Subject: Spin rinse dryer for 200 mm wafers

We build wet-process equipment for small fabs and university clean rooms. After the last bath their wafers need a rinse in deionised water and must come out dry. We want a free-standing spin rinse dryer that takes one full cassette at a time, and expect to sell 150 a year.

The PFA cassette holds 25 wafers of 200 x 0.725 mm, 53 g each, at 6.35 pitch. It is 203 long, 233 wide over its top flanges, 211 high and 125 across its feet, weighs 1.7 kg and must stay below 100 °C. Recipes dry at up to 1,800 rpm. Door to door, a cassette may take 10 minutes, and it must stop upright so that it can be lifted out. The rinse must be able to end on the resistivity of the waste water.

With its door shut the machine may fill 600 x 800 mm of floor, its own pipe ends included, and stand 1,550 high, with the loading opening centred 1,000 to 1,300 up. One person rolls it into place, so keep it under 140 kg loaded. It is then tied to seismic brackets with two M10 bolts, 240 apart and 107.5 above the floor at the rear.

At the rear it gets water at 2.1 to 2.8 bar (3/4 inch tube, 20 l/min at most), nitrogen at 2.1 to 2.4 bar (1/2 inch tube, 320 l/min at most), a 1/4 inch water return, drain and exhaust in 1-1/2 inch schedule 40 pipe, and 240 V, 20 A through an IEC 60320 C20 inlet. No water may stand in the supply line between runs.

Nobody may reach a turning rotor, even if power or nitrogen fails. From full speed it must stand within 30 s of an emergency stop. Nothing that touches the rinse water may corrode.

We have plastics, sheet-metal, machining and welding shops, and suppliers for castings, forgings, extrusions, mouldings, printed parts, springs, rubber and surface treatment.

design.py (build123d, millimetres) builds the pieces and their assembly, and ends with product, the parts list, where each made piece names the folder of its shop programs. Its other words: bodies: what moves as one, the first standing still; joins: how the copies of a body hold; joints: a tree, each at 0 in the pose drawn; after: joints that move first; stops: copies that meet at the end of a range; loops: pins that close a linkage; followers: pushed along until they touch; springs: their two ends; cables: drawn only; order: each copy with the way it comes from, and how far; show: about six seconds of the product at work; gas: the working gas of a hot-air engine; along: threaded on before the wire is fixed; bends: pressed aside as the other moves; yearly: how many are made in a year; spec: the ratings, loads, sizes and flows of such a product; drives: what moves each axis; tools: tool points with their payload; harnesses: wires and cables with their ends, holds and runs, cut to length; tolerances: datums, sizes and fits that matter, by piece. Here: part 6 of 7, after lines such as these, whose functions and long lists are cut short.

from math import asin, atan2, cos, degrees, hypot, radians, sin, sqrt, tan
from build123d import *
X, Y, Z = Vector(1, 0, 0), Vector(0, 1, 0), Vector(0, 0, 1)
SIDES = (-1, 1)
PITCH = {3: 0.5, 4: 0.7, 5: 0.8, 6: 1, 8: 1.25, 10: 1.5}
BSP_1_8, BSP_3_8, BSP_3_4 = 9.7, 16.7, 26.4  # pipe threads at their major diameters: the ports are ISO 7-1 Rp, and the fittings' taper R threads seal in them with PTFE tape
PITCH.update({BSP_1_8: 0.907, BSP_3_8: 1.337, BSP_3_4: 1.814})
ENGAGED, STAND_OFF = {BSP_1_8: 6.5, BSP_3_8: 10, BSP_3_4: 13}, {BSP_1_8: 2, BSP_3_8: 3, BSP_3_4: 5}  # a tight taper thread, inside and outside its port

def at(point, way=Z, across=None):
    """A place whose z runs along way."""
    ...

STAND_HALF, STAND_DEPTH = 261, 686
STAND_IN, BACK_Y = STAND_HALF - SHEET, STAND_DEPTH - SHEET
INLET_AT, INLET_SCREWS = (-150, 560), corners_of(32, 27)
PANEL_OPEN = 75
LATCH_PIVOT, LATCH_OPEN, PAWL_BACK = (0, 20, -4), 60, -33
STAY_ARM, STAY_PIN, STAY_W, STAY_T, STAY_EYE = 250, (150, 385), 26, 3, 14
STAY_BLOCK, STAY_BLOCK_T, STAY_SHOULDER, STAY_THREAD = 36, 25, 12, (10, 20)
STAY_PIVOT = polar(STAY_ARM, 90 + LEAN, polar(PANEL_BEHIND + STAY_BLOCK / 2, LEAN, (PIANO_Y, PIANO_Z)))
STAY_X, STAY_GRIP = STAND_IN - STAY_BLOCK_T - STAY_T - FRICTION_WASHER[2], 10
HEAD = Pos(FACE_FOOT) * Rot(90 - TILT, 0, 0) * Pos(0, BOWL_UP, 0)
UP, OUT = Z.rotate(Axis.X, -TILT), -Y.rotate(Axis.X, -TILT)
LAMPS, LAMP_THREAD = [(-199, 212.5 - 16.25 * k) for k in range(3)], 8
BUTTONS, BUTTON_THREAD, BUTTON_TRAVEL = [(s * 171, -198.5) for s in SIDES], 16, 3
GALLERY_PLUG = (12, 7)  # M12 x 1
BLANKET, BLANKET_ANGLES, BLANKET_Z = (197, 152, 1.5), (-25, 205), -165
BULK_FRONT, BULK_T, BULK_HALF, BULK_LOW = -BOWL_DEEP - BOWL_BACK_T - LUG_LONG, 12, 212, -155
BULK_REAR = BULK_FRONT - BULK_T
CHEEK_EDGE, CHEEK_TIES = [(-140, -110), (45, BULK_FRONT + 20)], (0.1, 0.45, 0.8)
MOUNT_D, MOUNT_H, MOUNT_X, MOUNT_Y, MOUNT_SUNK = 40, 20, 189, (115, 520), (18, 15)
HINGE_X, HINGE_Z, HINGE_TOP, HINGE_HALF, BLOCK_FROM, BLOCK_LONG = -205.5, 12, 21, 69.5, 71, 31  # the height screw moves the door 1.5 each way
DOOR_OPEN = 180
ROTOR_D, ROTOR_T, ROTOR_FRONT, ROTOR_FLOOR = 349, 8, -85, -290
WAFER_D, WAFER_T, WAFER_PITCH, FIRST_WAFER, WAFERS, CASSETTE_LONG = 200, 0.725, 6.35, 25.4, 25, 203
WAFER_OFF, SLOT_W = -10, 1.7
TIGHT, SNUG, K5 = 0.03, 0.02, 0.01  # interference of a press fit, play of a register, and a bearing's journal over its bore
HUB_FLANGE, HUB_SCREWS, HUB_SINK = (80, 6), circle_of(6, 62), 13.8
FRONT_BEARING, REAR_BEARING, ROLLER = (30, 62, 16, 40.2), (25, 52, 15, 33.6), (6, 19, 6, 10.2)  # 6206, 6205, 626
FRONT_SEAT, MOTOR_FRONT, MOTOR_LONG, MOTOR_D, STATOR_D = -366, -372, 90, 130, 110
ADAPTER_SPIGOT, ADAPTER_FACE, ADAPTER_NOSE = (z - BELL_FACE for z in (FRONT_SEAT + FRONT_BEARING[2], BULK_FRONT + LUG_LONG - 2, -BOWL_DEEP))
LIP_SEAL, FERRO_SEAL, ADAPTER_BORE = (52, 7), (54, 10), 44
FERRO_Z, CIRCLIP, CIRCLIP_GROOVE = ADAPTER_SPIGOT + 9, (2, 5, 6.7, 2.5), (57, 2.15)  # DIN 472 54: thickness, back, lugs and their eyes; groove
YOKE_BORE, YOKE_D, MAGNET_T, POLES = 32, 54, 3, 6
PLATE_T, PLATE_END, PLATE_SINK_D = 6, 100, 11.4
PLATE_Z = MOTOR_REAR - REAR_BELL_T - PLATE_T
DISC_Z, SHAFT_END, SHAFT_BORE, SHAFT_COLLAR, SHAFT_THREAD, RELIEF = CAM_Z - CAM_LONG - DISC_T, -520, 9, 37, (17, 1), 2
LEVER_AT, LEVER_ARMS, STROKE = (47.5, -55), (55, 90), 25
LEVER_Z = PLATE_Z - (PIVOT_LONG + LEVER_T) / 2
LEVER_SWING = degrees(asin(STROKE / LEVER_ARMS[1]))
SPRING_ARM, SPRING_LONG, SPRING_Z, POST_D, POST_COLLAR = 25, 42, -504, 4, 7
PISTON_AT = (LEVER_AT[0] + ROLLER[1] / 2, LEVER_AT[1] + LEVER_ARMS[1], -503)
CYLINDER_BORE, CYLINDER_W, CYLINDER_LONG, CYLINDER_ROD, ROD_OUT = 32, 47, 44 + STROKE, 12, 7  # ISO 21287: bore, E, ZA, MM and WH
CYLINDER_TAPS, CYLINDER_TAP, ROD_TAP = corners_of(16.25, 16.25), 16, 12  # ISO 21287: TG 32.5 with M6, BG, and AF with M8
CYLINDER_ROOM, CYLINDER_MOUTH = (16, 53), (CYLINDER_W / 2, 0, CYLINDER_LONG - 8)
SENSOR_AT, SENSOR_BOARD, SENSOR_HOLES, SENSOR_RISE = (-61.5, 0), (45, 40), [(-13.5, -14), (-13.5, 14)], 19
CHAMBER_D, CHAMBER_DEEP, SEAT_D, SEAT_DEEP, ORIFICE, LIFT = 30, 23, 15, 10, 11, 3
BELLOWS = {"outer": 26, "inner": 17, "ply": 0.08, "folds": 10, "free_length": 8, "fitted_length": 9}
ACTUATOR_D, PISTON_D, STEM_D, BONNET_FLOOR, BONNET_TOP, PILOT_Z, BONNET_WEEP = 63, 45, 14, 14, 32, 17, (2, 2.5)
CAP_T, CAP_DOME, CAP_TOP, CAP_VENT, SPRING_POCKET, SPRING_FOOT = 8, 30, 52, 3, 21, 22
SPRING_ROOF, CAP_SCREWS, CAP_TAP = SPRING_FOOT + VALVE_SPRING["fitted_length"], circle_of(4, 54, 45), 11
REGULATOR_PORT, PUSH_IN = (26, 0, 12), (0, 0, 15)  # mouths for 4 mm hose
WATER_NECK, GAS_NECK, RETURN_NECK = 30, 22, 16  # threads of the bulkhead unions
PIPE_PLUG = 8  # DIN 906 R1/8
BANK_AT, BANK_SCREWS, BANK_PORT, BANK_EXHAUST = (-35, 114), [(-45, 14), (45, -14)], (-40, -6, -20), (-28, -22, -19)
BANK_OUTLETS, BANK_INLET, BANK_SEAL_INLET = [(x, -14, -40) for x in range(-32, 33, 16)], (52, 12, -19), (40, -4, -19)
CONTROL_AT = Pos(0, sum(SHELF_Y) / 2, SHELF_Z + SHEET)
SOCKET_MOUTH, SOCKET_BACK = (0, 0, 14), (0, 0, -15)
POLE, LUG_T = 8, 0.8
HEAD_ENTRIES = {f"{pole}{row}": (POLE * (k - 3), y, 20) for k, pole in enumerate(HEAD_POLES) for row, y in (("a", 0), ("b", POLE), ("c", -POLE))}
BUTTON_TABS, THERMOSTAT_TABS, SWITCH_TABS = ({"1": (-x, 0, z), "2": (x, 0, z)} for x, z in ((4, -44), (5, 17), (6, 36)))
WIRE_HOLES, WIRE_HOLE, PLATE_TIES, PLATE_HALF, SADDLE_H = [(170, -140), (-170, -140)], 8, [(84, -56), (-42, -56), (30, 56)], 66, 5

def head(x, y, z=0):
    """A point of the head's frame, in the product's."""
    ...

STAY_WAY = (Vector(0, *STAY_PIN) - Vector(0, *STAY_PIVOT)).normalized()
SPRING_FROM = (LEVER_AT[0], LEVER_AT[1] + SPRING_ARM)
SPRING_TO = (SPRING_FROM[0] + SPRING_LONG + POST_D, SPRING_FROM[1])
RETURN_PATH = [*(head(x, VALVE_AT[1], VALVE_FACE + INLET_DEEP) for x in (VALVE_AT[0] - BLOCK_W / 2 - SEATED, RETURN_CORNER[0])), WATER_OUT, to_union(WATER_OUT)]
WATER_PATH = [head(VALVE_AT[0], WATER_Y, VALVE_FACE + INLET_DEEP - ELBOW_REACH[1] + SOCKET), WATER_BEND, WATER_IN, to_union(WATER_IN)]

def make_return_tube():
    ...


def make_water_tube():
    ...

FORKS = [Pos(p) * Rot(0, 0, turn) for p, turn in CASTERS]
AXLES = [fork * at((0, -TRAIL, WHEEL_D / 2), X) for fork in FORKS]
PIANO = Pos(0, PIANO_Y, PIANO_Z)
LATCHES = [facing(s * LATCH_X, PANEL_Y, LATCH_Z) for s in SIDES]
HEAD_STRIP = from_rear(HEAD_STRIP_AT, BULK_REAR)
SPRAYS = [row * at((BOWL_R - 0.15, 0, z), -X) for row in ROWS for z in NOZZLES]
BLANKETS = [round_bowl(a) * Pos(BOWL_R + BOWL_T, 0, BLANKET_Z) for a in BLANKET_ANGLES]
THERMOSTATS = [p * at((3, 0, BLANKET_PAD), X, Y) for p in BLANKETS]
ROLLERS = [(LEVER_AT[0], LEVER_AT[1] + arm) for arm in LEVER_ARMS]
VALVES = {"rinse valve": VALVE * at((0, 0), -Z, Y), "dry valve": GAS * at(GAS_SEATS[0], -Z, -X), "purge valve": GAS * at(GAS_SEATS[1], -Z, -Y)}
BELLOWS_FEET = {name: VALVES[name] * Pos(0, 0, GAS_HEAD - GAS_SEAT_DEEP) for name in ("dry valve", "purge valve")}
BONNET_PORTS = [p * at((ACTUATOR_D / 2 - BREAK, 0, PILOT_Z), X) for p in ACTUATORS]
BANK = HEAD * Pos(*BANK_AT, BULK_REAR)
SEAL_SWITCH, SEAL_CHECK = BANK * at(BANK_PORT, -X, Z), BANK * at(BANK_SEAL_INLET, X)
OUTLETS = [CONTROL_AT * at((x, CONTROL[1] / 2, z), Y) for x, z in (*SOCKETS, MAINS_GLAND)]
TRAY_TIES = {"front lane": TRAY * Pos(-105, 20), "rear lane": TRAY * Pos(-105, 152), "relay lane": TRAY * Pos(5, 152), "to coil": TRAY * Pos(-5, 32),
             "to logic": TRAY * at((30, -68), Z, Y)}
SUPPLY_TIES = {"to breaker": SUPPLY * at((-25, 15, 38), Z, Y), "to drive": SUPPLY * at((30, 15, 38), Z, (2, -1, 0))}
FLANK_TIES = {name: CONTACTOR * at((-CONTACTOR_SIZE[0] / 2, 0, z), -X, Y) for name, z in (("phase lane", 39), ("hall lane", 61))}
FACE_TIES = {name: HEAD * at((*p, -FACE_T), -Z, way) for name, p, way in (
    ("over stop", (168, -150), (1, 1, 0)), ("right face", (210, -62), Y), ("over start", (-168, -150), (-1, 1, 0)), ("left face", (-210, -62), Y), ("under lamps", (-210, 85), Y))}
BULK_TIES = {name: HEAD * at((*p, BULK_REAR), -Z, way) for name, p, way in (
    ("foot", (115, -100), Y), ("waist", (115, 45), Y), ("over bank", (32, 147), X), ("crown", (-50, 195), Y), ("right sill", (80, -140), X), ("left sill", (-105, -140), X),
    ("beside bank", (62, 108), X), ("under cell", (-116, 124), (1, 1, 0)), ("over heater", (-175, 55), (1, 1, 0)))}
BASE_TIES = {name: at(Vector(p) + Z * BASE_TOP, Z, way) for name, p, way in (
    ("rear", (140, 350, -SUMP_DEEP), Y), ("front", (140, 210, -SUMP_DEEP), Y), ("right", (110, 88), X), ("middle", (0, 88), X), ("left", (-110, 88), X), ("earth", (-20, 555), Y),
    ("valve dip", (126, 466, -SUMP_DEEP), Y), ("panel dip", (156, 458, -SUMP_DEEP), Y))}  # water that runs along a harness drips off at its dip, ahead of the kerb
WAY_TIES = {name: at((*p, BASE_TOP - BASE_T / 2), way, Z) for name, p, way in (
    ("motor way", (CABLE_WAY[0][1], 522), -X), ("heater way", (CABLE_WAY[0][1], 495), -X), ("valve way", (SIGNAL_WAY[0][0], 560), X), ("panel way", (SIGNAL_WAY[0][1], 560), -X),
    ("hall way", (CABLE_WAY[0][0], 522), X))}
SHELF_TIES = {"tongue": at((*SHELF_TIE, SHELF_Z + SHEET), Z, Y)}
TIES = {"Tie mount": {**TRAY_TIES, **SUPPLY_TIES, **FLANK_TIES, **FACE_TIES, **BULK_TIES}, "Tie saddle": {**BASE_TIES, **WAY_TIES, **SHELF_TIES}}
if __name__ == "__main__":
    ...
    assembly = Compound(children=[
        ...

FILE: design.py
        Pos(WATER_PATH[0]) * make_water_tube(),  # Water tube-1
        Pos(RETURN_PATH[0]) * make_return_tube(),  # Return tube-1
    ])


# ---- Product

def each(name, last, first=1):
    return [f"{name}-{k}" for k in range(first, last + 1)]


def ones(*names):
    return [f"{name}-1" for name in names]


def made(material, finish, *names, **more):
    return {name: {"folder": name.lower().replace(" ", "_"), "material": material, "finish": finish, **more} for name in names}


def standard(size, *names, finish="stainless steel", material="stainless steel 316"):
    return {name: {"bought": size, "finish": finish, "material": material} for name in names}


def unit(what, material, finish, grams, *threads, **more):
    return {"bought": what, "material": material, "finish": finish, "grams": grams, **({"threads": list(threads)} if threads else {}), **more}


def male(d, length, pitch=None, start=(0, 0, 0), way=-Z):
    return {"male": True, "d": d, "pitch": pitch or PITCH[d], "from": start, "to": Vector(start) + way * length}


def female(d, length, pitch=None, start=(0, 0, 0), way=Z):
    return {**male(d, length, pitch, start, way), "male": False}


def taper_unit(what, material, finish, grams, thread):
    return unit(f"{what}; taper thread, sealed with PTFE tape", material, finish, grams, male(thread, ENGAGED[thread] + STAND_OFF[thread], start=(0, 0, STAND_OFF[thread])))


def fits(*features):
    """Bores and spigots by a point of their axis, their diameter and their ISO 286 band."""
    return {"general": "ISO 2768-mK", "features": [{"at": point, "d": d, "size": band} for point, d, band in features]}


def joined(how, firsts, seconds):
    """Each of firsts to each of seconds."""
    return [[a, b, how] for a in firsts for b in seconds]


def paired(how, firsts, seconds):
    return [[a, b, how] for a, b in zip(firsts, seconds)]


def put(copies, way=None, travel=600, **more):
    return {"put": [copies] if isinstance(copies, str) else copies, **({"from": way, "travel": travel} if way is not None else {}), **more}


def in_turn(copies, way, travel=600):
    return [put(copy, way, travel) for copy in copies]


def from_sides(name, count, travel=40, inside=False):
    return [put(each(name, count * (k + 1) // 2, count * k // 2 + 1), X * (-s if inside else s), travel) for k, s in enumerate(SIDES)]


def from_inside(copy, place, first):
    to = Vector(INLET_AT[0], BACK_Y - 60, INLET_AT[1]) - Vector(place) - first
    return put(copy, path=[first, X * to.X, Y * to.Y, Z * to.Z, Y * STAND_DEPTH])


def group(name, *steps):
    return {"group": name, "steps": list(steps)}


def valve_steps(k):
    return in_turn([f"@actuator {k}", f"Valve spring-{k}", f"Valve cap-{k}", each("Bonnet washer", 4 * k, 4 * k - 3), each("Bonnet screw", 4 * k, 4 * k - 3)], -OUT)


def radial(angle):
    return X * cos(radians(angle)) + UP * sin(radians(angle))


def hinge(name, on, point, axis, **more):
    return {"name": name, "type": "hinge", "on": on, "moves": name, "at": point, "axis": axis, **more}


def slide(name, on, point, axis, travel, **more):
    return {**hinge(name, on, point, axis, range=[0, travel], **more), "type": "slide"}


def end(copy, by, place, point, way, **more):
    """A harness's end, given in the coordinates of a piece that stands at place."""
    mouth = place * at(point, way)
    return {"on": copy, "by": by, "at": mouth.position, "out": mouth.z_axis.direction, **more}


def terminals(copy, by, place, points, way, names="", **more):
    """An end whose wires each go to a terminal of their own: those named, or all."""
    points = {name: Vector(points[name]) for name in names.split() or points}
    return end(copy, by, place, sum(points.values(), Vector()) / len(points), way, pins={name: (place * Pos(p)).position for name, p in points.items()}, **more)


def head_terminals(names):
    return terminals("Heater terminals-1", "ferrule", HEAD_STRIP, HEAD_ENTRIES, Z, names)


def earth_lug(copy, place, way):
    return end(copy, "ring M4", place, (0, 0, LUG_T), way, row=place.z_axis.direction)


def on_board(board, ref, **more):
    return {"board": f"{board} board-1", "ref": ref, **more}


def socket_leads(k):
    return end(SOCKET_COPIES[k], "lead", OUTLETS[k], SOCKET_BACK, -Z)


def plug(k, by, **more):
    return end(SOCKET_COPIES[k], by, OUTLETS[k], SOCKET_MOUTH, Z, after="@head", **more)


def mounts(names):
    return [f"{piece}-{k}" for name in names for piece, places in TIES.items() for k, own in enumerate(places, 1) if own == name]


def tied(across, *names, **more):
    """Holds for a bundle of this diameter on the named tie mounts."""
    places = {**TIES["Tie mount"], **TIES["Tie saddle"]}
    return {name: hold(places[name], (0, 0, SADDLE_H + across / 2), X, tie=copy, **more) for name, copy in zip(names, mounts(names))}


def hold(place, point, along, **by):
    """Without a piece that holds it, a loose breakout."""
    spot = place * at(point, along)
    return {**by, "at": spot.position, "along": spot.z_axis.direction}


def on_plate(across, x, y):
    """A tie through a hole of the positioner plate and round its edge."""
    return hold(HEAD, (x, (PLATE_HALF + across / 2) * y / abs(y), PLATE_Z + PLATE_T / 2), X, tie="Positioner plate-1")


def run(place, *way, **style):
    """Ends and holds by name, with the free lengths and the points between them; the points are in the coordinates of place."""
    return {"via": [(place * Pos(step)).position if isinstance(step, tuple) else step for step in way], **style}


def in_tray(*way, **style):
    return run(CONTROL_AT, *way, **style)


def harness(name, after, ends, runs, holds=None, **conductors):
    return {"name": name, "after": after, "ends": ends, "holds": holds or {}, "runs": runs, **conductors}


def pin_to_pin(name, first, second, table, *way, holds=None):
    """A sleeved bundle in the controller that joins like pins."""
    return harness(name, WIRED, {"a": first, "b": second}, [in_tray("a", *way, "b", cover="grey sleeve")], holds,
                   wires=[[net, f"a.{k}", f"b.{k}", f"AWG24 {colour}", amps] for k, (net, colour, amps, *_) in enumerate(table, 1)])


def from_plug(table, name="plug", gauge=22):
    return [[net, f"{name}.{k}", user, f"AWG{gauge} {colour}", amps] for k, (net, colour, amps, user) in enumerate(table, 1)]


def like_pins(table):
    return [[net, str(k), str(k), colour, amps] for k, (net, colour, amps, *_) in enumerate(table, 1)]


def pilot_hose(name, first, second, *way, holds=None):
    return harness(name, "Cam nut-1", {"source": first, "user": second}, [run(HEAD, "source", *way, "user")], holds, cables=[{"kind": "PU hose 4x2.5", "d": 4, "from": "source", "to": "user"}])

def blanket_leads(k, row, sill, *lengths):
    """From the terminals through the bulkhead to a blanket, by way of its thermostat."""
    place = BLANKETS[k - 1]
    return harness(f"Blanket leads {k}", "Cam nut-1",
                   {"strip": head_terminals(f"BOWL_L{row} BOWL_N{row}"), "blanket": end(f"Blanket heater-{k}", "lead", place, (4.5, 0, -BLANKET[1] / 2), -Z),
                    "thermostat": terminals(f"Thermostat-{k}", "flag", THERMOSTATS[k - 1], THERMOSTAT_TABS, -Y)},
                   [run(HEAD, "strip", lengths[0], sill, lengths[1], "grommet", lengths[2], "fork", cover="sleeve"), ["fork", 33, "blanket"], ["fork", 50, "thermostat"]],
                   {**tied(4, sill), "grommet": hold(HEAD, (*WIRE_HOLES[k - 1], BULK_REAR + BULK_T / 2), Z, by=f"Bulkhead grommet-{k}"),
                    "fork": hold(place, (12, 0, -BLANKET[1] / 2 - 30), Z)},
                   wires=[["BOWL_L", f"strip.BOWL_L{row}", "thermostat.1", f"{HOT_WIRE} brown", 1.2], [f"BLANKET_{k}", "thermostat.2", "blanket.1", f"{HOT_WIRE} white", 1.2],
                          ["N2", f"strip.BOWL_N{row}", "blanket.2", f"{HOT_WIRE} white", 1.2]])


WHITE, MILKY, BLACK, GREY = "#f2f0e8 plastic", "#dcdfdb plastic", "black plastic", "grey plastic"
STEEL, STEEL_304, STEEL_316L = "stainless steel", "stainless steel 304", "stainless steel 316L"
CASTER = "swivel caster 76 x 30 with side brake, 90 kg"
PIANO_HINGE = "wrap-round piano hinge 483 x 1.2, stainless"
LATCH = "flush lever latch 38 x 87, over-centre"
BUTTON = "push button switch 16 mm, momentary, spring return, 24 V 1 A"  # START with a make contact and STOP with a break contact, under one name
MOTOR = "frameless brushless motor kit 110 x 48 with Hall sensors, 373 W, 240 V, 1.8 N m at 2000 rpm"
AIR_CYLINDER = "pneumatic cylinder ISO 21287, bore 32 x 25, female rod, single acting, spring return"
TUBES = ("Rinse tube", "Hot gas tube", "Dry gas tube", "Purge tube", "Filter tube", "Nitrogen tube", "Water tube", "Return tube")
BOX_WALLS, BOX_ENDS = ("Drain box floor", "Drain box side", "Drain probe side"), ("Drain box front", "Drain box back")
ROTOR_BARS = [*each("Cassette rail", 4), *each("Rail rib", 4), *each("Side support", 2), "Tie rod-1"]
TO_SEAL, TO_DRY, TO_STOP, TO_RINSE, TO_PURGE = (end("Solenoid bank-1", "fitting", BANK, p, -Z) for p in BANK_OUTLETS)
PILOT_FEED, SEAL_FEED = end("Solenoid bank-1", "fitting", BANK, BANK_INLET, X), end("Seal check valve-1", "fitting", SEAL_CHECK, PUSH_IN, Z)
RINSE_PILOT, DRY_PILOT, PURGE_PILOT = (end(f"Bonnet fitting-{k}", "fitting", p, PUSH_IN, Z) for k, p in enumerate(BONNET_PORTS, 1))
UP_THE_CHEEK = (head(0, *CHEEK_EDGE[1]) - head(0, *CHEEK_EDGE[0])).normalized()
SOCKET_COPIES = ones("Heater socket", "Motor socket", "Signal socket", "Panel socket", "Probe socket", "Hall socket", "Sensor socket")
POPPETS = ["Valve poppet-1", *each("Gas poppet", 2)]
WIRED, HOT_WIRE, EARTH = "Keypad-1", "0.75 mm2 PTFE", "green-yellow"
# connectors, from pin 1 on: net, colour, amps, and where the wire ends
MOTOR_PINS = [("U", "black", 2.2, "drive.U"), ("V", "brown", 2.2, "drive.V"), ("W", "grey", 2.2, "drive.W"), ("PE", EARTH, 0, "drive.E")]
BRAKE_WIRES = [("U", "drive.U", "front.R4", "black"), ("V", "drive.V", "front.R2", "brown"), ("BRAKE_U", "rear.R3", "resistor.1", "black"),
               ("BRAKE_V", "rear.R1", "resistor.2", "brown"), ("W", "drive.W", "resistor.3", "grey")]
HALL_PINS = [("HALL_5V", "red", 0.03), ("HALL_0V", "blue", 0.03), ("HALL_A", "white", 0.01), ("HALL_B", "violet", 0.01), ("HALL_C", "orange", 0.01)]
HEATER_PINS = [("GAS_L", "brown", 3.1, "GAS_La"), ("N2", "blue", 3.1, "GAS_Na"), ("BOWL_L", "black", 2.4, "BOWL_La"), ("N2", "grey", 2.4, "BOWL_Na"), ("PE", EARTH, 0, "PEa")]
PANEL_PINS = [("+24V", "red", 0.02, "lamp 1.1"), ("HEAT_LAMP", "orange", 0.02, "lamp 1.2"), ("+24V", "red", 0.02, "lamp 2.1"), ("POWER_LAMP", "grey", 0.02, "lamp 2.2"),
              ("+24V", "red", 0.02, "lamp 3.1"), ("SEAL_LAMP", "violet", 0.02, "lamp 3.2"), ("DOOR_OK", "pink", 0.02, "start.1"), ("START", "white", 0.02, "start.2"),
              ("+24V", "red", 0.4, "stop.1"), ("STOP_OK", "yellow", 0.4, "stop.2"), ("+24V", "brown", 0.03, "door.1"), ("DOOR", "black", 0.02, "door.4"), ("GND", "blue", 0.01, "door.3")]
SENSOR_PINS = [("+5V", "red", 0.05, "sensor.1"), ("SPEED", "white", 0.01, "sensor.2"), ("INDEX", "yellow", 0.01, "sensor.3"), ("GND", "black", 0.05, "sensor.4"),
               ("SHAKE", "violet", 0.001, "sensor.5")]
MEASURING_PINS = [*SENSOR_PINS, ("GAS_NTC", "grey", 0.001, "thermistor.1"), ("GND", "black", 0.001, "thermistor.2")]
VALVE_PINS = [("SEAL", "white", 0.09, "bank.1"), ("DRY", "orange", 0.09, "bank.2"), ("UPRIGHT", "grey", 0.09, "bank.3"), ("RINSE", "blue", 0.09, "bank.4"),
              ("PURGE", "violet", 0.09, "bank.5"), ("VENT", "brown", 0.09, "bank.6"), ("GND", "black", 0.3, "bank.7"), ("+24V", "red", 0.01, "gas.1"), ("GAS_OK", "brown", 0.01, "gas.2"),
              ("ARMED", "yellow", 0.4, "seal.1"), ("SEALED", "pink", 0.4, "seal.2"), ("DRY", "orange", 0.07, "flow.1"), ("FLOWING", "white", 0.07, "flow.2"),
              ("FLOWING", "white", 0.04, "ionizer.1"), ("GND", "black", 0.04, "ionizer.2")]
SWITCHING_PINS = [("COIL", "yellow", 0.17, "coil.A1"), ("GND", "black", 0.17, "coil.A2"), ("FLOWING", "white", 0.02, "gas.3"), ("GAS_HEAT", "brown", 0.02, "gas.4"),
                  ("+24V", "red", 0.02, "bowl.3"), ("BOWL_HEAT", "violet", 0.02, "bowl.4")]
PROBE_PINS = [("CELL", "brown", 0.001), ("GND", "white", 0.001), ("NTC", "blue", 0.001), ("GND", "black", 0.001)]
KEYPAD_PINS = [("+5V", "red", 0.06), ("SDA", "white", 0.01), ("SCL", "yellow", 0.01), ("GND", "black", 0.06)]
COMMAND_PINS = [("GND", "black", 0.01), ("SET_SPEED", "white", 0.01), ("ENABLE", "orange", 0.01), ("BRAKE", "yellow", 0.01), ("READY", "violet", 0.01), ("GND", "black", 0.02)]

product = {
    "name": "wafer spin rinse dryer",
    "yearly": 150,
    "pieces": {
        **made(STEEL_304, STEEL, "Front rail", "Rear rail", "Side rail", "Caster plate", "Panel stay", "Rear panel", "Left cheek", "Right cheek",
               "Faceplate", "Hinge block", "Hinge leaf", "Door handle", "Encoder disc", "Heater spacer", "Positioner plate"),
        **made("stainless spring steel 301", STEEL, "Lever spring", "Valve spring"),
        **made("PP", WHITE, "Left stand side", "Right stand side", "Stand back", "Stand floor", "Shelf", "Deck", "Latch keeper", "Stay block", "Service panel", "Card pocket",
               *BOX_WALLS, *BOX_ENDS, "Drain weir", "Drip tray", "Drain lid", "Drain screen", "Drain stub", "Head base", "Cable kerb", "Left shroud side", "Right shroud side", "Shroud top",
               "Door ring", "Filter clip"),
        **made(STEEL_316L, STEEL, "Bowl rim", "Bowl shell", "Bowl trough", "Trough cap", "Bowl back", "Drain spigot", "Bowl lug", "Rotor back",
               "Side support", "Rod retainer", "Rail rib", "Rail ramp", "Tie rod",
               "Shaft spacer", "Seal adapter", "Heater block", "Balance weight", "Drive plate", "Gas poppet", "Valve bellows", "Bellows flange"),
        **made("stainless steel 316LN", STEEL, "Cassette rail", "Retaining rod"),  # it yields at 280 MPa; the rods bend with 180 in their plain bar
        **made("stainless steel 1.4462", STEEL, "Rotor front"),  # duplex: it yields at 360 MPa at 100 C; the corners of the mouth see 245 at 2000 rpm
        **made("stainless steel 17-4PH", STEEL, "Motor shaft", "Drive hub", "Stop cam"),
        **made("aluminium 6061-T6", "aluminium", "Bulkhead", "Front bell", "Motor housing", "Rear bell", "Cylinder block"),
        **made("aluminium 5052-H32", "aluminium", "Controller tray", "Controller cover"),
        **made("bronze CuAl10", "bronze", "Stop lever"),
        **made("PVDF", MILKY, "Spray manifold", "Spray nozzle", "Swirl core", "Gas block", "Water block", "Valve bonnet", "Ionizer cell"),
        **made("PCTFE", MILKY, "Valve poppet"),
        **made("acetal (POM)", WHITE, "Valve piston", "Valve cap"),
        **made("rubber FKM", "black rubber", "Valve diaphragm"),
        **made("PTFE", WHITE, "Rod sleeve"),
        **made("PFA", MILKY, *TUBES, flexible=True),
        **made("PET", WHITE, "Nameplate"),
        **made("G10 laminate", "#b9c4a0 plastic", "Inlet plate"),
        **made("silicone", "#b5482f rubber", "Manifold gasket"),  # 40 Shore A
        **made("silicone", MILKY, "Drain hose"),  # 70 Shore A
        **made("foam", "black rubber", "Lid gasket"),  # closed-cell EPDM sponge
        **made("acrylic", "clear", "Door window"),
        **made("acrylic", "#6f706c plastic", "Window bezel"),
        **made("FR4", "green plastic", "Logic board", "Relay board", "Speed sensor board"),
        "Caster top": unit(CASTER, "mild steel S235", "zinc steel", 150),
        "Caster fork": unit(CASTER, "mild steel S235", "zinc steel", 200),
        "Caster wheel": unit(CASTER, "PA6", BLACK, 140),
        "Piano hinge": unit(PIANO_HINGE, STEEL_304, STEEL, 130),
        "Piano hinge leaf": unit(PIANO_HINGE, STEEL_304, STEEL, 105),
        "Latch housing": unit(LATCH, "zinc", "#e6e3d8 paint", 55, inside=BLACK),
        "Latch lever": unit(LATCH, "zinc", "#e6e3d8 paint", 60, female(4, 9, start=(0, LATCH_PIVOT[1] + 2, PAWL_BACK))),
        "Latch pawl": unit("pawl with adjustable bumper for the lever latch, grip 22 to 28", "mild steel S235", "zinc steel", 12),
        "Blanking plug": unit("blanking plug 19 with sprung fingers", "LDPE", "#b9b6aa plastic", 1, flexible=True),
        "Mains inlet": unit("mains inlet IEC 60320 C20, snap-in, 250 V 20 A", "PA6-GF30 V0", BLACK, 20),
        "Inlet boot": unit("insulating boot for a C20 appliance coupler", "rubber EPDM", "black rubber", 16),
        "Resistivity probe": taper_unit("resistivity probe 0.01/cm, R3/4", "PVDF", GREY, 110, BSP_3_4),
        "Hose grommet": unit("pipe grommet 59 x 65 x 9.5", "rubber EPDM", "black rubber", 10),
        "Hose clamp": unit("worm-drive hose clip 50-70", STEEL_304, STEEL, 25),
        "Lid screw": unit("knurled thumb screw DIN 653 M6 x 25", STEEL_304, STEEL, 22, male(6, 25)),
        "Power supply": unit("power supply 240 V to 24 V 2 A and 5 V 3 A, 65 W", "aluminium 5052-H32", "aluminium", 440),
        "Motor drive": unit("brushless motor drive 240 V 750 W with brake resistor", "aluminium 6063-T6", "dark grey paint", 900),
        "Solid-state relay": unit("solid-state relay 240 V 10 A, input 4 to 32 V", "PBT-GF30 V0", BLACK, 90),
        "DIN rail": unit("DIN rail 35 x 7.5 x 105", "galvanised steel DX51D", "zinc steel", 37),
        "Contactor": unit("contactor 4 pole 25 A, 2 make and 2 break contacts, coil 24 V", "PA6 V0", GREY, 240),
        "Heater relay": unit("rail relay 6.2 wide, 250 V 6 A, coil 24 V 0.2 W with diode", "PA6 V0", GREY, 35),
        "Braking resistor": unit("braking resistor 3 x 6.8 ohm in star, 6 kJ a stop, in an aluminium case with leads", "aluminium 6063-T6", "aluminium", 200),
        "Fuse holder": unit("rail fuse holder with slow fuse, 250 V, 7 A (drive) or 8 A (heaters)", "PA6 V0", GREY, 60),
        "Mains terminals": unit("spring-clamp terminal strip, 8 poles of 4 conductors, 2.5 mm2, 500 V 24 A", "PA6 V0", GREY, 60),
        "Heater terminals": unit("spring-clamp terminal strip, 7 poles of 3 conductors, 2.5 mm2, 500 V 24 A", "PA6 V0", GREY, 40),
        "Earth washer": unit("serrated lock washer DIN 6798 A 4.3", STEEL_304, STEEL, 0.2),
        "Tie mount": unit("cable tie mount 19 x 19, self-adhesive", "PA6", WHITE, 0.8),
        "Tie saddle": unit("cable tie mount 19 x 19, to weld on", "PP", WHITE, 0.6),
        "Bulkhead grommet": unit("grommet 4 x 8 x 12", "silicone", "black rubber", 0.9),
        "Keypad": unit("membrane keypad with display 200 x 60, self-adhesive, 5 V", "PET", "#2b4a73 plastic", 25),
        "Rocker breaker": unit("rocker switch with circuit breaker, 2 pole, 240 V 16 A", "PA6 V0", BLACK, 40),
        **{name: unit(f"panel socket {what}, with leads, neck M16 x 1.5", "brass C360", "nickel", 22, male(16, 9, 1.5)) for name, what in (
            ("Heater socket", "M17, 4 poles and earth, 630 V"), ("Motor socket", "M17, 3 poles and earth, 630 V"), ("Signal socket", "M17, 17 poles, coded N"),
            ("Panel socket", "M17, 17 poles, coded S"), ("Probe socket", "M12, 4 poles"), ("Hall socket", "M12, 8 poles"), ("Sensor socket", "M12, 12 poles"))},
        "Socket nut": unit("panel nut M16 x 1.5", "brass C360", "nickel", 3, female(16, 3, 1.5)),
        "Shock mount": unit("rubber shock mount 40 x 20, M8 male and female, 40 Shore A", "rubber NR", "black rubber", 65, male(8, 16, start=(0, 0, MOUNT_H), way=Z), female(8, 9)),
        **{name: unit(f"panel lamp 8 mm, LED 24 V 0.4 W, {colour}", "PC", f"{shade} plastic", 4, male(LAMP_THREAD, 14, 0.75))
           for name, colour, shade in (("Heater lamp", "amber", "#e08a1e"), ("Power lamp", "red", "#c0281e"), ("Seal lamp", "green", "#1e7a3c"))},
        "Lamp nut": unit("panel nut M8 x 0.75", "brass C360", "nickel", 1, female(LAMP_THREAD, 3, 0.75)),
        "Button body": unit(BUTTON, "PA6", "chrome", 14, male(BUTTON_THREAD, 16, 1)),
        "Start button": unit(BUTTON, "PC", "#1e6a38 plastic", 2),
        "Stop button": unit(BUTTON, "PC", "#c0281e plastic", 2),
        "Button nut": unit("panel nut M16 x 1", "brass C360", "nickel", 4, female(BUTTON_THREAD, 4, 1)),
        "Grommet": unit("grommet 3 x 6.4 x 4", "rubber EPDM", "black rubber", 0.5),
        "Door sensor": unit("inductive door interlock switch M5, flush, 24 V", STEEL_304, BLACK, 3, male(5, 28, 0.5, way=Z)),
        "Sensor nut": unit("panel nut M5 x 0.5", "brass C360", "nickel", 0.5, female(5, 2.5, 0.5)),
        "Bowl plug": unit("push-in button plug 12 for a hole of 4", "silicone", MILKY, 0.3),
        "Blanket heater": unit("silicone blanket heater 152 x 197, self-adhesive, 240 V 290 W, with thermal fuse", "silicone", "#b5482f rubber", 75),
        "Thermostat": unit("disc thermostat 82 C, 240 V 10 A", "bakelite", BLACK, 5),
        "Door seal": unit("inflatable seal 8 x 8.5 with stem, endless, bore 352, expanding outward", "rubber FKM", "#e9e6dc rubber", 82),
        "Seal elbow": unit("barbed elbow M5 for 3 mm hose", STEEL_316L, "blackened steel", 3, male(5, 9)),
        "Hinge bush": unit("plain bush 6 x 8 x 8", "acetal (POM)", GREY, 0.3),
        "Hinge pin": unit("dowel pin with internal thread ISO 8733 6 x 40", "stainless steel 316", STEEL, 8.2),
        "Stay bush": unit("plain bush 12 x 14 x 3", "acetal (POM)", GREY, 0.2),
        "Cassette": unit("process cassette for 25 wafers of 200 mm", "PFA", MILKY, 1700, prop=True),
        "Wafer": unit("silicon wafer 200 x 0.725", "silicon", "#4a4e58 paint", 53, prop=True),
        "Rotor bolt": unit("low-head socket screw DIN 7984 M5 x 12", "stainless steel 316", STEEL, 2.8, male(5, 12)),
        "Rotor dowel": unit("grooved pin ISO 8741 8 x 16", "stainless steel 316", STEEL, 6.3),
        "Rotor lock washer": unit("ribbed conical lock washer 5.3 x 9 x 0.6", "stainless steel 316", STEEL, 0.2),
        "Lip seal": unit("rotary shaft seal 40 x 52 x 7, PTFE-faced lip", "rubber FKM", "black rubber", 14),
        "Ferrofluid seal": unit("ferrofluid exclusion seal 40 x 54 x 10", "stainless steel 430", STEEL, 75),
        "Seal circlip": unit("circlip DIN 472 54 x 2", STEEL_304, STEEL, 10, flexible=True),
        "Motor stator": unit(MOTOR, "electrical steel M270-35A", "blackened steel", 1750),
        "Motor winding": unit(MOTOR, "copper winding", "copper", 650),
        "Motor rotor": unit(MOTOR, "mild steel S235", "blackened steel", 560),
        "Motor magnet": unit(MOTOR, "magnet NdFeB", "nickel", 26),
        "Cam nut": unit("shaft nut DIN 981 KM 3, M17 x 1", STEEL_304, STEEL, 13, female(SHAFT_THREAD[0], 5, SHAFT_THREAD[1])),
        "Tab washer": unit("tab washer DIN 5406 MB 3", STEEL_304, STEEL, 3),
        "Preload washer": unit("bearing preload wave washer 44 x 51.5, 150 N at 1 mm", "spring steel", "blackened steel", 2),
        "Cam key": unit("parallel key DIN 6885 A 6 x 6 x 14", STEEL_304, STEEL, 4),
        "Stay screw": unit("shoulder screw 12 x 4, M10 x 20", STEEL_304, STEEL, 32, male(*STAY_THREAD)),
        "Slide screw": unit("shoulder screw 12 x 10, M10 x 20", STEEL_304, STEEL, 37, male(*STAY_THREAD)),
        "Friction washer": unit("friction washer 12 x 24 x 1.5", "PA6", WHITE, 0.6),
        "Stay spring": unit("slotted disc spring washer 12.2 x 20 x 0.6, 300 N at 1.5 high", "stainless spring steel 301", STEEL, 0.9, flexible=True),
        "Lever pivot": unit("shoulder screw 8 x 8, M6", STEEL_304, STEEL, 9, male(6, 6)),
        "Thrust washer": unit("thrust washer 8 x 13 x 1", "acetal (POM)", WHITE, 0.1),
        "Roller shim": unit("bearing spacer washer 6 x 10 x 2", STEEL_304, STEEL, 0.8),
        "Lever anchor": unit("spring anchor M4 x 12", STEEL_304, STEEL, 3, male(4, 5)),
        "Plate anchor": unit("spring anchor M4 x 19", STEEL_304, STEEL, 3, male(4, 5)),
        "Stop cylinder": unit(AIR_CYLINDER, "aluminium 6063-T6", "aluminium", 270, female(BSP_1_8, 8, start=CYLINDER_MOUTH, way=-X), *(female(6, CYLINDER_TAP, start=(*p, 0)) for p in CYLINDER_TAPS)),
        "Stop piston": unit(AIR_CYLINDER, STEEL_304, "chrome", 70, female(8, ROD_TAP, start=(0, 0, -ROD_OUT))),
        "Tappet screw": unit("stop screw M8 x 25, hardened round head 13 with spanner flats", "stainless steel 17-4PH", STEEL, 14, male(8, 25)),
        "Sensor standoff": unit("hexagon standoff M3 x 19, male and female", "brass C360", "nickel", 4, male(3, 5), female(3, 7, start=(0, 0, SENSOR_RISE), way=-Z)),
        "Bleed orifice": unit("screw-in orifice 0.35, M5 x 10", STEEL_316L, STEEL, 1.2, male(5, 10)),
        "Bonnet fitting": unit("push-in fitting 4 mm to M5, with sealing ring", "brass C360", "nickel", 4, male(5, 7)),
        "Purge connector": taper_unit("compression connector 1/4 inch to R1/8", "PFA", MILKY, 9, BSP_1_8),
        "Check valve": taper_unit("check valve 1/4 inch compression to R1/8", "PFA", MILKY, 16, BSP_1_8),
        "Water elbow": taper_unit("compression elbow 3/4 inch to R3/4", "PFA", MILKY, 80, BSP_3_4),
        "Tube connector": taper_unit("compression connector 1/2 inch to R3/8", "PFA", MILKY, 18, BSP_3_8),
        "Water union": unit("compression bulkhead union 3/4 inch", "PFA", MILKY, 65, male(WATER_NECK, 14, 2)),
        "Nitrogen union": unit("compression bulkhead union 1/2 inch", "PFA", MILKY, 42, male(GAS_NECK, 14, 1.5)),
        "Return union": unit("compression bulkhead union 1/4 inch", "PFA", MILKY, 24, male(RETURN_NECK, 14, 1.5)),
        "Return connector": taper_unit("compression connector 1/4 inch to R1/8, with orifice 0.7", "PFA", MILKY, 9, BSP_1_8),
        "Water union nut": unit("bulkhead nut M30 x 2", "PVDF", MILKY, 5, female(WATER_NECK, 7, 2)),
        "Nitrogen union nut": unit("bulkhead nut M22 x 1.5", "PVDF", MILKY, 4, female(GAS_NECK, 7, 1.5)),
        "Return union nut": unit("bulkhead nut M16 x 1.5", "PVDF", MILKY, 3, female(RETURN_NECK, 7, 1.5)),
        "Nitrogen filter": unit("in-line gas filter 0.05 um, 300 l/min, 1/2 inch compression", "PP", WHITE, 160),
        "Seal regulator": taper_unit("miniature pressure regulator R1/8, set to 1.2 bar", "acetal (POM)", BLACK, 45, BSP_1_8),
        "Supply pressure switch": taper_unit("pressure switch 1.4 bar, R1/8, 24 V", "PA6-GF30", BLACK, 35, BSP_1_8),
        "Seal pressure switch": taper_unit("pressure switch 0.55 bar, R1/8, 24 V", "PA6-GF30", BLACK, 35, BSP_1_8),
        # the nozzles' back pressure, cold, is 0.3 bar at the lowest supply and 0.5 to 0.6 at the full one; the bleed makes none
        "Flow pressure switch": taper_unit("pressure switch 0.15 bar, proof 10 bar, R1/8, 24 V", "PA6-GF30", BLACK, 35, BSP_1_8),
        "Pilot fitting": taper_unit("push-in fitting 4 mm to R1/8", "brass C360", "nickel", 9, BSP_1_8),
        "Seal check valve": unit("non-return valve, push-in 4 mm to M5, with sealing ring", "brass C360", "nickel", 5, male(5, 7)),
        "Solenoid bank": unit("bank of five 3/2 solenoid valves, one with two coils and a detent, manual overrides, 24 V 2 W each", "aluminium 6061-T6", "#33507a plastic", 450,
                              female(BSP_1_8, 8, start=BANK_PORT, way=X), female(BSP_1_8, 7, start=BANK_EXHAUST, way=Y), female(5, 8, start=BANK_SEAL_INLET, way=-X)),
        "Cartridge heater": taper_unit("cartridge heater 9.5 x 127, R3/8, 240 V 375 W", STEEL_316L, STEEL, 85, BSP_3_8),
        "Gas thermistor": taper_unit("screw-in temperature sensor R1/8, NTC 100k, tip 2 x 13, 200 C", STEEL_316L, STEEL, 14, BSP_1_8),
        "Gas thermostat": unit("disc thermostat 70 C, M4 stud, 240 V 10 A", "bakelite", BLACK, 7, male(4, 6)),
        "Heater cut-out": unit("thermal cut-out 100 C, M4 stud, 240 V 10 A", "bakelite", BLACK, 7, male(4, 6)),
        "Ion emitter": taper_unit("corona emitter R1/8, tungsten needle, 7 kV", "PTFE", WHITE, 8, BSP_1_8),
        "Ionizer supply": unit("potted high-voltage module, 24 V 1 W to +5 and -5 kV, limited to 50 uA", "PBT-GF30 V0", BLACK, 85),
        "Stub adapter": taper_unit("tube stub 1/2 inch to R3/8", "PFA", MILKY, 9, BSP_3_8),
        "Silencer": unit("exhaust silencer G1/8, porous", "HDPE", WHITE, 2, male(BSP_1_8, 6)),
        "Pipe plug": unit("taper pipe plug DIN 906 R1/8, sealed with PTFE tape", STEEL_316L, STEEL, 4, male(BSP_1_8, PIPE_PLUG)),
        "Manifold plug": unit("taper screw plug DIN 906 M12 x 1, sealed with PTFE tape", "PVDF", MILKY, 1, male(GALLERY_PLUG[0], 6, 1)),
        "Manifold nut": unit("flanged lock nut M4 with nylon insert", "stainless steel 316", STEEL, 1.3, female(4, 3.8)),
        "Manifold stud": unit("weld stud ISO 13918 M4 x 40", STEEL_316L, STEEL, 4, male(4, 40, way=Z)),
        "Bowl earth stud": unit("weld stud ISO 13918 M4 x 10", STEEL_316L, STEEL, 1, male(4, 10, way=Z)),
        "Cheek stud": unit("weld stud ISO 13918 M5 x 12", STEEL_304, STEEL, 2, male(5, 12, way=Z)),
        **standard("BEARING 6206", "Front bearing inner", "Front bearing outer", material="bearing steel 100Cr6"),
        **standard("BEARING 6205", "Rear bearing inner", "Rear bearing outer", material="bearing steel 100Cr6"),
        **standard("BEARING 626", "Roller inner", "Roller outer", material="bearing steel 100Cr6"),
        **standard("ORING 63x2.5", "Bowl seal", finish="black rubber", material="rubber FKM"),
        **standard("ORING 41x2", "Piston seal", finish="black rubber", material="rubber FKM"),
        **standard("ORING 34x2", "Flange seal", finish="black rubber", material="rubber FKM"),
        **standard("ORING 10x2", "Stem seal", finish="black rubber", material="rubber FKM"),
        **standard("GLAND M16", "Motor gland", "Mains gland", finish=BLACK, material="PA6"),
        **standard("GLAND M12", "Hall gland", finish=BLACK, material="PA6"),
        **standard("TAPPING 4.2x45", "Rail screw"),
        **standard("TAPPING 4.2x25", "Box screw", "Deck screw", "Shroud screw", "Rear foot screw"),
        **standard("TAPPING 4.2x13", "Inlet screw", "Tray screw", "Clip screw"),
        **standard("TAPPING 2.9x9.5", "Panel screw"),
        **standard("ISO7045 M3x6", "Piano screw", "Board screw", "Sensor screw"),
        **standard("ISO7045 M4x8", "Earth screw"),
        **standard("ISO7045 M4x12", "Terminal screw", "Ionizer screw"),
        **standard("ISO7045 M4x25", "Pocket screw", finish="white plastic", material="PA6"),
        **standard("ISO7045 M5x25", "Door screw"),
        **standard("ISO7380 M4x5", "Trim screw"),
        **standard("ISO7380 M4x5", "Pin lock screw", finish="blackened steel"),
        **standard("ISO7380 M4x10", "Pawl screw", "Cover screw"),
        **standard("ISO7380 M4x16", "Rear side screw"),
        **standard("ISO7380 M6x14", "Roller screw"),
        **standard("ISO7380 M6x16", "Caster screw", "Cheek screw"),
        **standard("ISO10642 M4x12", "Door plate screw"),
        **standard("ISO10642 M5x35", "Rear bell screw"),
        **standard("ISO10642 M6x16", "Hub screw"),
        **standard("ISO4762 M4x20", "Adapter screw"),
        **standard("ISO4762 M4x50", "Bonnet screw"),
        **standard("ISO4762 M5x16", "Bank screw"),
        **standard("ISO4762 M5x25", "Front bell screw"),
        **standard("ISO4762 M5x40", "Block screw"),
        **standard("ISO4762 M5x70", "Valve screw", "Heater screw"),
        **standard("ISO4762 M6x20", "Motor bolt"),
        **standard("ISO4762 M6x30", "Cylinder screw"),
        **standard("ISO4762 M8x20", "Mount screw"),
        **standard("ISO4762 M8x25", "Lug screw"),
        **standard("ROD M8x230", "Drawbolt"),
        **standard("ISO4026 M4x4", "Leaf screw"),
        **standard("ISO4026 M5x10", "Stator screw"),
        **standard("ISO4026 M8x25", "Height screw"),
        **standard("ISO4026 M8x20", "Hinge cap screw"),
        **standard("ISO7040 M5", "Cheek nut"),
        **standard("ISO7040 M6", "Caster nut"),
        **standard("ISO7040 M8", "Drawbolt nut", "Mount nut"),
        **standard("ISO4032 M4", "Tray nut", "Earth nut", "Resistor nut"),
        **standard("ISO4035 M8", "Jam nut", "Tappet nut"),
        **standard("ISO7089 M4", "Bonnet washer"),
        **standard("ISO7089 M5", "Valve washer", "Block washer", "Cheek washer"),
        **standard("ISO7089 M8", "Drawbolt washer", "Mount washer"),
        **standard("ISO7089 M12", "Stay washer"),
        **standard("ISO2338 4x12", "Drive pin"),
        **standard("CLINCH M4", "Tray clinch nut"),
        **standard("CLINCH M4", "Rear clinch nut", material="stainless steel 17-4PH"),  # hardened, to clinch in the stainless rear panel
        **standard("STANDOFF M3x10", "Board standoff"),
        **standard("STUD M4x12", "Tray stud", "Resistor stud"),
        **standard("STUD M4x12", "Earth stud", material="stainless steel 17-4PH"),  # hardened, as one stands in the rear panel
    },
    "bodies": {
        "frame": [],  # bowl, motor and faceplate give a few tenths on the shock mounts
        "rotor": [*ones("Rotor front", "Rotor back", "Drive plate", "Motor shaft", "Motor rotor", "Drive pin", "Drawbolt", "Drawbolt washer", "Drawbolt nut", "Shaft spacer",
                        "Front bearing inner", "Rear bearing inner", "Stop cam", "Cam key", "Encoder disc", "Tab washer", "Cam nut"), *ROTOR_BARS, *each("Rod retainer", 2),
                  *each("Retaining rod", 2), *each("Rod sleeve", 2), *each("Trim screw", 4), *each("Rotor bolt", 4), *each("Rotor dowel", 2), *each("Balance weight", 4),
                  *each("Rotor lock washer", 4), *each("Motor magnet", POLES), *each("Rail ramp", 4), "Drive hub-1", *each("Hub screw", len(HUB_SCREWS))],
        **{name: [POPPETS[k - 1], f"Valve piston-{k}", f"Stem seal-{k}", f"Piston seal-{k}"] for k, name in enumerate(VALVES, 1)},
        "cassette": ["Cassette-1", *each("Wafer", WAFERS)],
        "door": [*ones("Door ring", "Door window", "Window bezel", "Door seal", "Seal elbow", "Hinge leaf", "Door handle"), *each("Door screw", 8), *each("Door plate screw", 4),
                 *each("Hinge pin", 2), *each("Pin lock screw", 2), *each("Leaf screw", 3)],
        "stop piston": ones("Stop piston", "Tappet screw", "Tappet nut"),
        "stop lever": [*ones("Stop lever", "Lever anchor"), *each("Roller shim", 2), *each("Roller inner", 2), *each("Roller screw", 2)],
        "cam roller": ["Roller outer-1"],
        "push roller": ["Roller outer-2"],
        "start button": ["Start button-1"],
        "stop button": ["Stop button-1"],
        "service panel": [*ones("Service panel", "Piano hinge leaf", "Blanking plug", "Card pocket"), "Stay block-2", "Stay screw-1", *each("Panel screw", 6),
                          *each("Latch housing", 2), *each("Pocket screw", 3)],
        "stay": ones("Panel stay", "Stay bush"),
        **{f"latch {k}": [f"Latch lever-{k}", f"Latch pawl-{k}", f"Pawl screw-{k}"] for k in (1, 2)},
        **{f"swivel {k}": [f"Caster fork-{k}"] for k in range(1, 5)},
        **{f"wheel {k}": [f"Caster wheel-{k}"] for k in range(1, 5)},
    },
    "joins": [
        # screws in the rotor, motor, positioner, hinge and frame that have no lock washer or lock nut are set with thread locker
        # TIG welds; studs are capacitor-discharge welded
        *joined("weld", ones("Front rail", "Rear rail"), each("Side rail", 2)),
        *paired("weld", each("Caster plate", 4), each("Side rail", 2) * 2),
        *paired("weld", each("Caster plate", 4), ones("Front rail", "Front rail", "Rear rail", "Rear rail")),
        *joined("weld", ones("Bowl shell"), ones("Bowl rim", "Bowl trough", "Bowl back")),
        *joined("weld", ones("Trough cap"), ones("Bowl rim", "Bowl trough")),
        *joined("weld", [*ones("Bowl trough", "Drain spigot", "Bowl earth stud"), *each("Bowl lug", 4)], ones("Bowl back")),
        *joined("weld", ["Bowl rim-1", *each("Hinge block", 2), *each("Cheek stud", 4)], ones("Faceplate")),
        *joined("weld", ones("Bowl shell"), each("Manifold stud", 16)),
        *paired("weld", each("Valve bellows", 2), each("Bellows flange", 2)),
        *paired("weld", each("Rail rib", 4), each("Cassette rail", 4)),
        *joined("weld", ROTOR_BARS, ones("Rotor front", "Rotor back")),
        *joined("weld", [*each("Rod retainer", 2), *each("Rail ramp", 4), *each("Balance weight", 2)], ones("Rotor front")),
        *joined("weld", [*each("Retaining rod", 2), *each("Balance weight", 4, 3)], ones("Rotor back")),
        # hot-gas welds in polypropylene
        *joined("weld", ones("Stand back", "Stand floor", "Shelf", "Deck"), ones("Left stand side", "Right stand side")),
        *joined("weld", ones("Stand floor", "Deck"), ones("Stand back")),
        *joined("weld", each("Latch keeper", 2), ones("Deck")),
        *paired("weld", each("Stay block", 2), ones("Right stand side", "Service panel")),
        *joined("weld", ones("Left shroud side", "Right shroud side"), ones("Shroud top")),
        *joined("weld", ones(*BOX_WALLS), ones(*BOX_ENDS, "Drain weir")),
        *joined("weld", ones(*BOX_WALLS[1:]), ones("Drain box floor", "Drip tray")),
        *joined("weld", ones(*BOX_ENDS), ones("Drip tray")),
        *joined("weld", each("Drain stub", 2), ones("Drain box back")),
        ["Drain screen-1", "Drain lid-1", "weld"],
        *joined("weld", ["Cable kerb-1", *mounts(BASE_TIES | WAY_TIES)], ones("Head base")),
        *joined("weld", mounts(SHELF_TIES), ones("Shelf")),
        # fits, snaps and adhesives
        *joined("press", [*each("Tray clinch nut", 4), *each("Board standoff", 10), *each("Tray stud", 12), *each("Resistor stud", 2), "Earth stud-1"], ones("Controller tray")),
        *joined("press", [*each("Rear clinch nut", 4), "Earth stud-2"], ones("Rear panel")),
        *paired("press", ones("Inlet boot", "Door seal"), ones("Mains inlet", "Door window")),  # both are stretched on by hand
        *paired("press", each("Hinge bush", 2), each("Hinge block", 2)),
        *joined("press", each("Retaining rod", 2), ones("Rotor back")),
        *paired("press", each("Rod sleeve", 2), each("Retaining rod", 2)),
        *paired("press", each("Swirl core", len(SPRAYS)), each("Spray nozzle", len(SPRAYS))),
        *joined("press", each("Rotor dowel", 2), ones("Drive plate")),
        *joined("press", ones("Drive pin", "Front bearing inner", "Rear bearing inner"), ones("Motor shaft")),
        *joined("press", ones("Lip seal", "Ferrofluid seal"), ones("Seal adapter")),
        ["Blanking plug-1", "Service panel-1", "press"],
        ["Bowl plug-1", "Bowl rim-1", "press"],
        ["Stay bush-1", "Panel stay-1", "press"],
        ["Motor stator-1", "Motor housing-1", "press"],  # shrunk into the heated housing
        ["Motor rotor-1", "Motor shaft-1", "press"],
        *joined("snap", each("Latch housing", 2), ones("Service panel")),
        *joined("snap", ["Contactor-1", *each("Fuse holder", 2), "Heater relay-1"], ones("DIN rail")),
        *joined("snap", ones("Nitrogen filter"), each("Filter clip", 2)),
        ["Mains inlet-1", "Inlet plate-1", "snap"],
        ["Rocker breaker-1", "Controller tray-1", "snap"],
        *joined("glue", ["Keypad-1", *mounts(TRAY_TIES)], ones("Controller tray")),
        *joined("glue", mounts(SUPPLY_TIES), ones("Power supply")),
        *joined("glue", mounts(FLANK_TIES), ones("Contactor")),
        *joined("glue", mounts(BULK_TIES), ones("Bulkhead")),
        *joined("glue", ["Nameplate-1", *mounts(FACE_TIES)], ones("Faceplate")),
        *joined("glue", each("Blanket heater", 2), ones("Bowl shell")),
        *paired("glue", each("Thermostat", 2), each("Blanket heater", 2)),
        ["Drain hose-1", "Drain spigot-1", "press"],
        ["Drain hose-1", "Hose clamp-1", "clamp"],
        # compression joints: a nut closes a ferrule round each tube end, and can be undone
        *paired("crimp", ones(*TUBES), ["Tube connector-3", "Tube connector-4", "Tube connector-7", "Purge connector-1", "Nitrogen filter-1", "Nitrogen filter-1", "Water elbow-1",
                                        "Return connector-1"]),
        *paired("crimp", ones(*TUBES), ["Tube connector-1", "Tube connector-8", "Tube connector-5", "Check valve-1", "Tube connector-6", "Nitrogen union-1", "Water union-1",
                                        "Return union-1"]),
        ["Stub adapter-1", "Tube connector-2", "crimp"],
    ],

    "joints": [
        hinge("rotor", "frame", head(0, 0, FRONT_SEAT), OUT),
        # the 10 degree lean keeps door and cassette home, and in a run the inflated seal holds the door against 160 N at its handle at most, so it still needs its bolt; neither its swelling nor the height screw is a joint
        hinge("door", "frame", head(HINGE_X, 0, HINGE_Z), -UP, range=[0, DOOR_OPEN], holds_by="hand"),
        slide("cassette", "rotor", head(0, 0, ROTOR_FLOOR), OUT, 320, comes_out=True, after={"door": 160}, holds_by="hand"),
        slide("stop piston", "frame", head(*PISTON_AT), -X, STROKE),
        *[slide(name, "frame", (p * Pos(0, 0, BONNET_FLOOR)).position, -OUT, LIFT) for name, p in VALVES.items()],
        hinge("stop lever", "frame", head(*LEVER_AT, LEVER_Z), OUT, range=[0, LEVER_SWING]),
        *[hinge(name, "stop lever", head(*p, LEVER_Z - 4), OUT) for name, p in zip(("cam roller", "push roller"), ROLLERS)],
        *[slide(name, "frame", head(*p), -OUT, BUTTON_TRAVEL) for name, p in zip(("start button", "stop button"), BUTTONS)],
        hinge("service panel", "frame", PIANO.position, X, range=[0, PANEL_OPEN], after={"latch 1": LATCH_OPEN, "latch 2": LATCH_OPEN}, holds_by=["Friction washer-2", "Panel stay-1"]),
        hinge("stay", "service panel", (STAY_X, *STAY_PIVOT), X),
        *[hinge(f"latch {k}", "service panel", (p * Pos(LATCH_PIVOT)).position, -X, range=[0, LATCH_OPEN], holds_by=[f"Latch lever-{k}", f"Latch housing-{k}"])
          for k, p in enumerate(LATCHES, 1)],
        *[hinge(f"swivel {k}", "frame", p.position + Z * 82, Z) for k, p in enumerate(FORKS, 1)],
        *[hinge(f"wheel {k}", f"swivel {k}", p.position, p.z_axis.direction) for k, p in enumerate(AXLES, 1)],
    ],
    "stops": [
        {"joint": "door", "at": 0, "between": ["Door handle-1", "Bowl rim-1"]},
        {"joint": "door", "at": DOOR_OPEN, "between": ["Door ring-1", "Left shroud side-1"]},
        {"joint": "cassette", "at": 0, "between": ["Cassette-1", "Rotor back-1"]},
        {"joint": "stop lever", "at": LEVER_SWING, "between": ["Roller outer-1", "Stop cam-1"]},
        *[{"joint": name, "at": 0, "between": [POPPETS[k - 1], "Gas block-1" if k > 1 else "Water block-1"]} for k, name in enumerate(VALVES, 1)],
        *[{"joint": name, "at": LIFT, "between": [f"Valve piston-{k}", f"Valve cap-{k}"]} for k, name in enumerate(VALVES, 1)],
        *[{"joint": "stop piston", "at": limit, "between": ["Stop piston-1", "Stop cylinder-1"]} for limit in (0, STROKE)],
        *[{"joint": name.lower(), "at": limit, "between": [f"{name}-1", f"Button body-{k}"]} for k, name in enumerate(("Start button", "Stop button"), 1) for limit in (0, BUTTON_TRAVEL)],
        {"joint": "service panel", "at": 0, "between": ["Service panel-1", "Deck-1"]},
        {"joint": "service panel", "at": PANEL_OPEN, "between": ["Panel stay-1", "Slide screw-1"]},
        *[{"joint": f"latch {k}", "at": limit, "between": [f"Latch {part}-{k}", f"Latch housing-{k}"]} for k in (1, 2) for limit, part in ((0, "lever"), (LATCH_OPEN, "pawl"))],
    ],
    "loops": [{"between": ["stay", "frame"], "type": "slot", "at": (STAY_X, *STAY_PIN), "axis": X, "along": STAY_WAY}],
    "followers": [{"joint": "stop lever", "between": ["Roller outer-2", "Tappet screw-1"], "toward": -1}],
    "springs": [{"copy": "Lever spring-1", "from": ["stop lever", head(SPRING_FROM[0] + POST_D / 2, SPRING_FROM[1], SPRING_Z)],
                 "to": ["frame", head(SPRING_TO[0] - POST_D / 2, SPRING_TO[1], SPRING_Z)]},
                *[{"copy": f"Valve spring-{k}", "from": [name, (p * Pos(0, 0, SPRING_FOOT)).position], "to": ["frame", (p * Pos(0, 0, SPRING_ROOF)).position]}
                  for k, (name, p) in enumerate(VALVES.items(), 1)],
                *[{"copy": f"Valve bellows-{k}", "from": [name, p.position], "to": ["frame", (p * Pos(0, 0, BELLOWS["fitted_length"])).position]}
                  for k, (name, p) in enumerate(BELLOWS_FEET.items(), 1)]],
    "bends": [["Valve diaphragm-1", "Valve poppet-1"]],
    "drives": [
        {"joint": "rotor", "by": ["Motor stator-1", "Motor rotor-1"], "rated": 1.8, "peak": 5.4, "speed": 12000, "brake": False},
        {"joint": "stop piston", "by": ["Stop cylinder-1", "Stop piston-1"], "rated": 140, "peak": 165, "speed": 50, "brake": False},  # at 2.1 and 2.4 bar, less its return spring
        *[{"joint": name, "by": [f"Valve bonnet-{k}", f"Valve piston-{k}"], "rated": 300, "peak": 345, "speed": 30, "brake": False} for k, name in enumerate(VALVES, 1)],
    ],
    "tolerances": {
        "Front bell": fits(((0, 0, FRONT_SEAT - BULK_REAR + 5), FRONT_BEARING[1], "H7"), ((0, 0, MOTOR_FRONT - BULK_REAR - 1), STATOR_D - 2 * SNUG, "h7")),
        "Rear bell": fits(((0, 0, -5), REAR_BEARING[1], "H7"), ((0, 0, 1), STATOR_D - 2 * SNUG, "h7")),
        "Motor housing": fits(*(((0, 0, z), STATOR_D, "H7") for z in (2, MOTOR_LONG - 2))),
        "Seal adapter": fits(((0, 0, FERRO_Z + 4), FERRO_SEAL[0], "H7"), ((0, 0, ADAPTER_NOSE - 3), LIP_SEAL[0], "H8")),
    },
    "tools": [{"on": "Rotor back-1", "at": head(0, WAFER_OFF, ROTOR_FLOOR), "payload_kg": 3}],
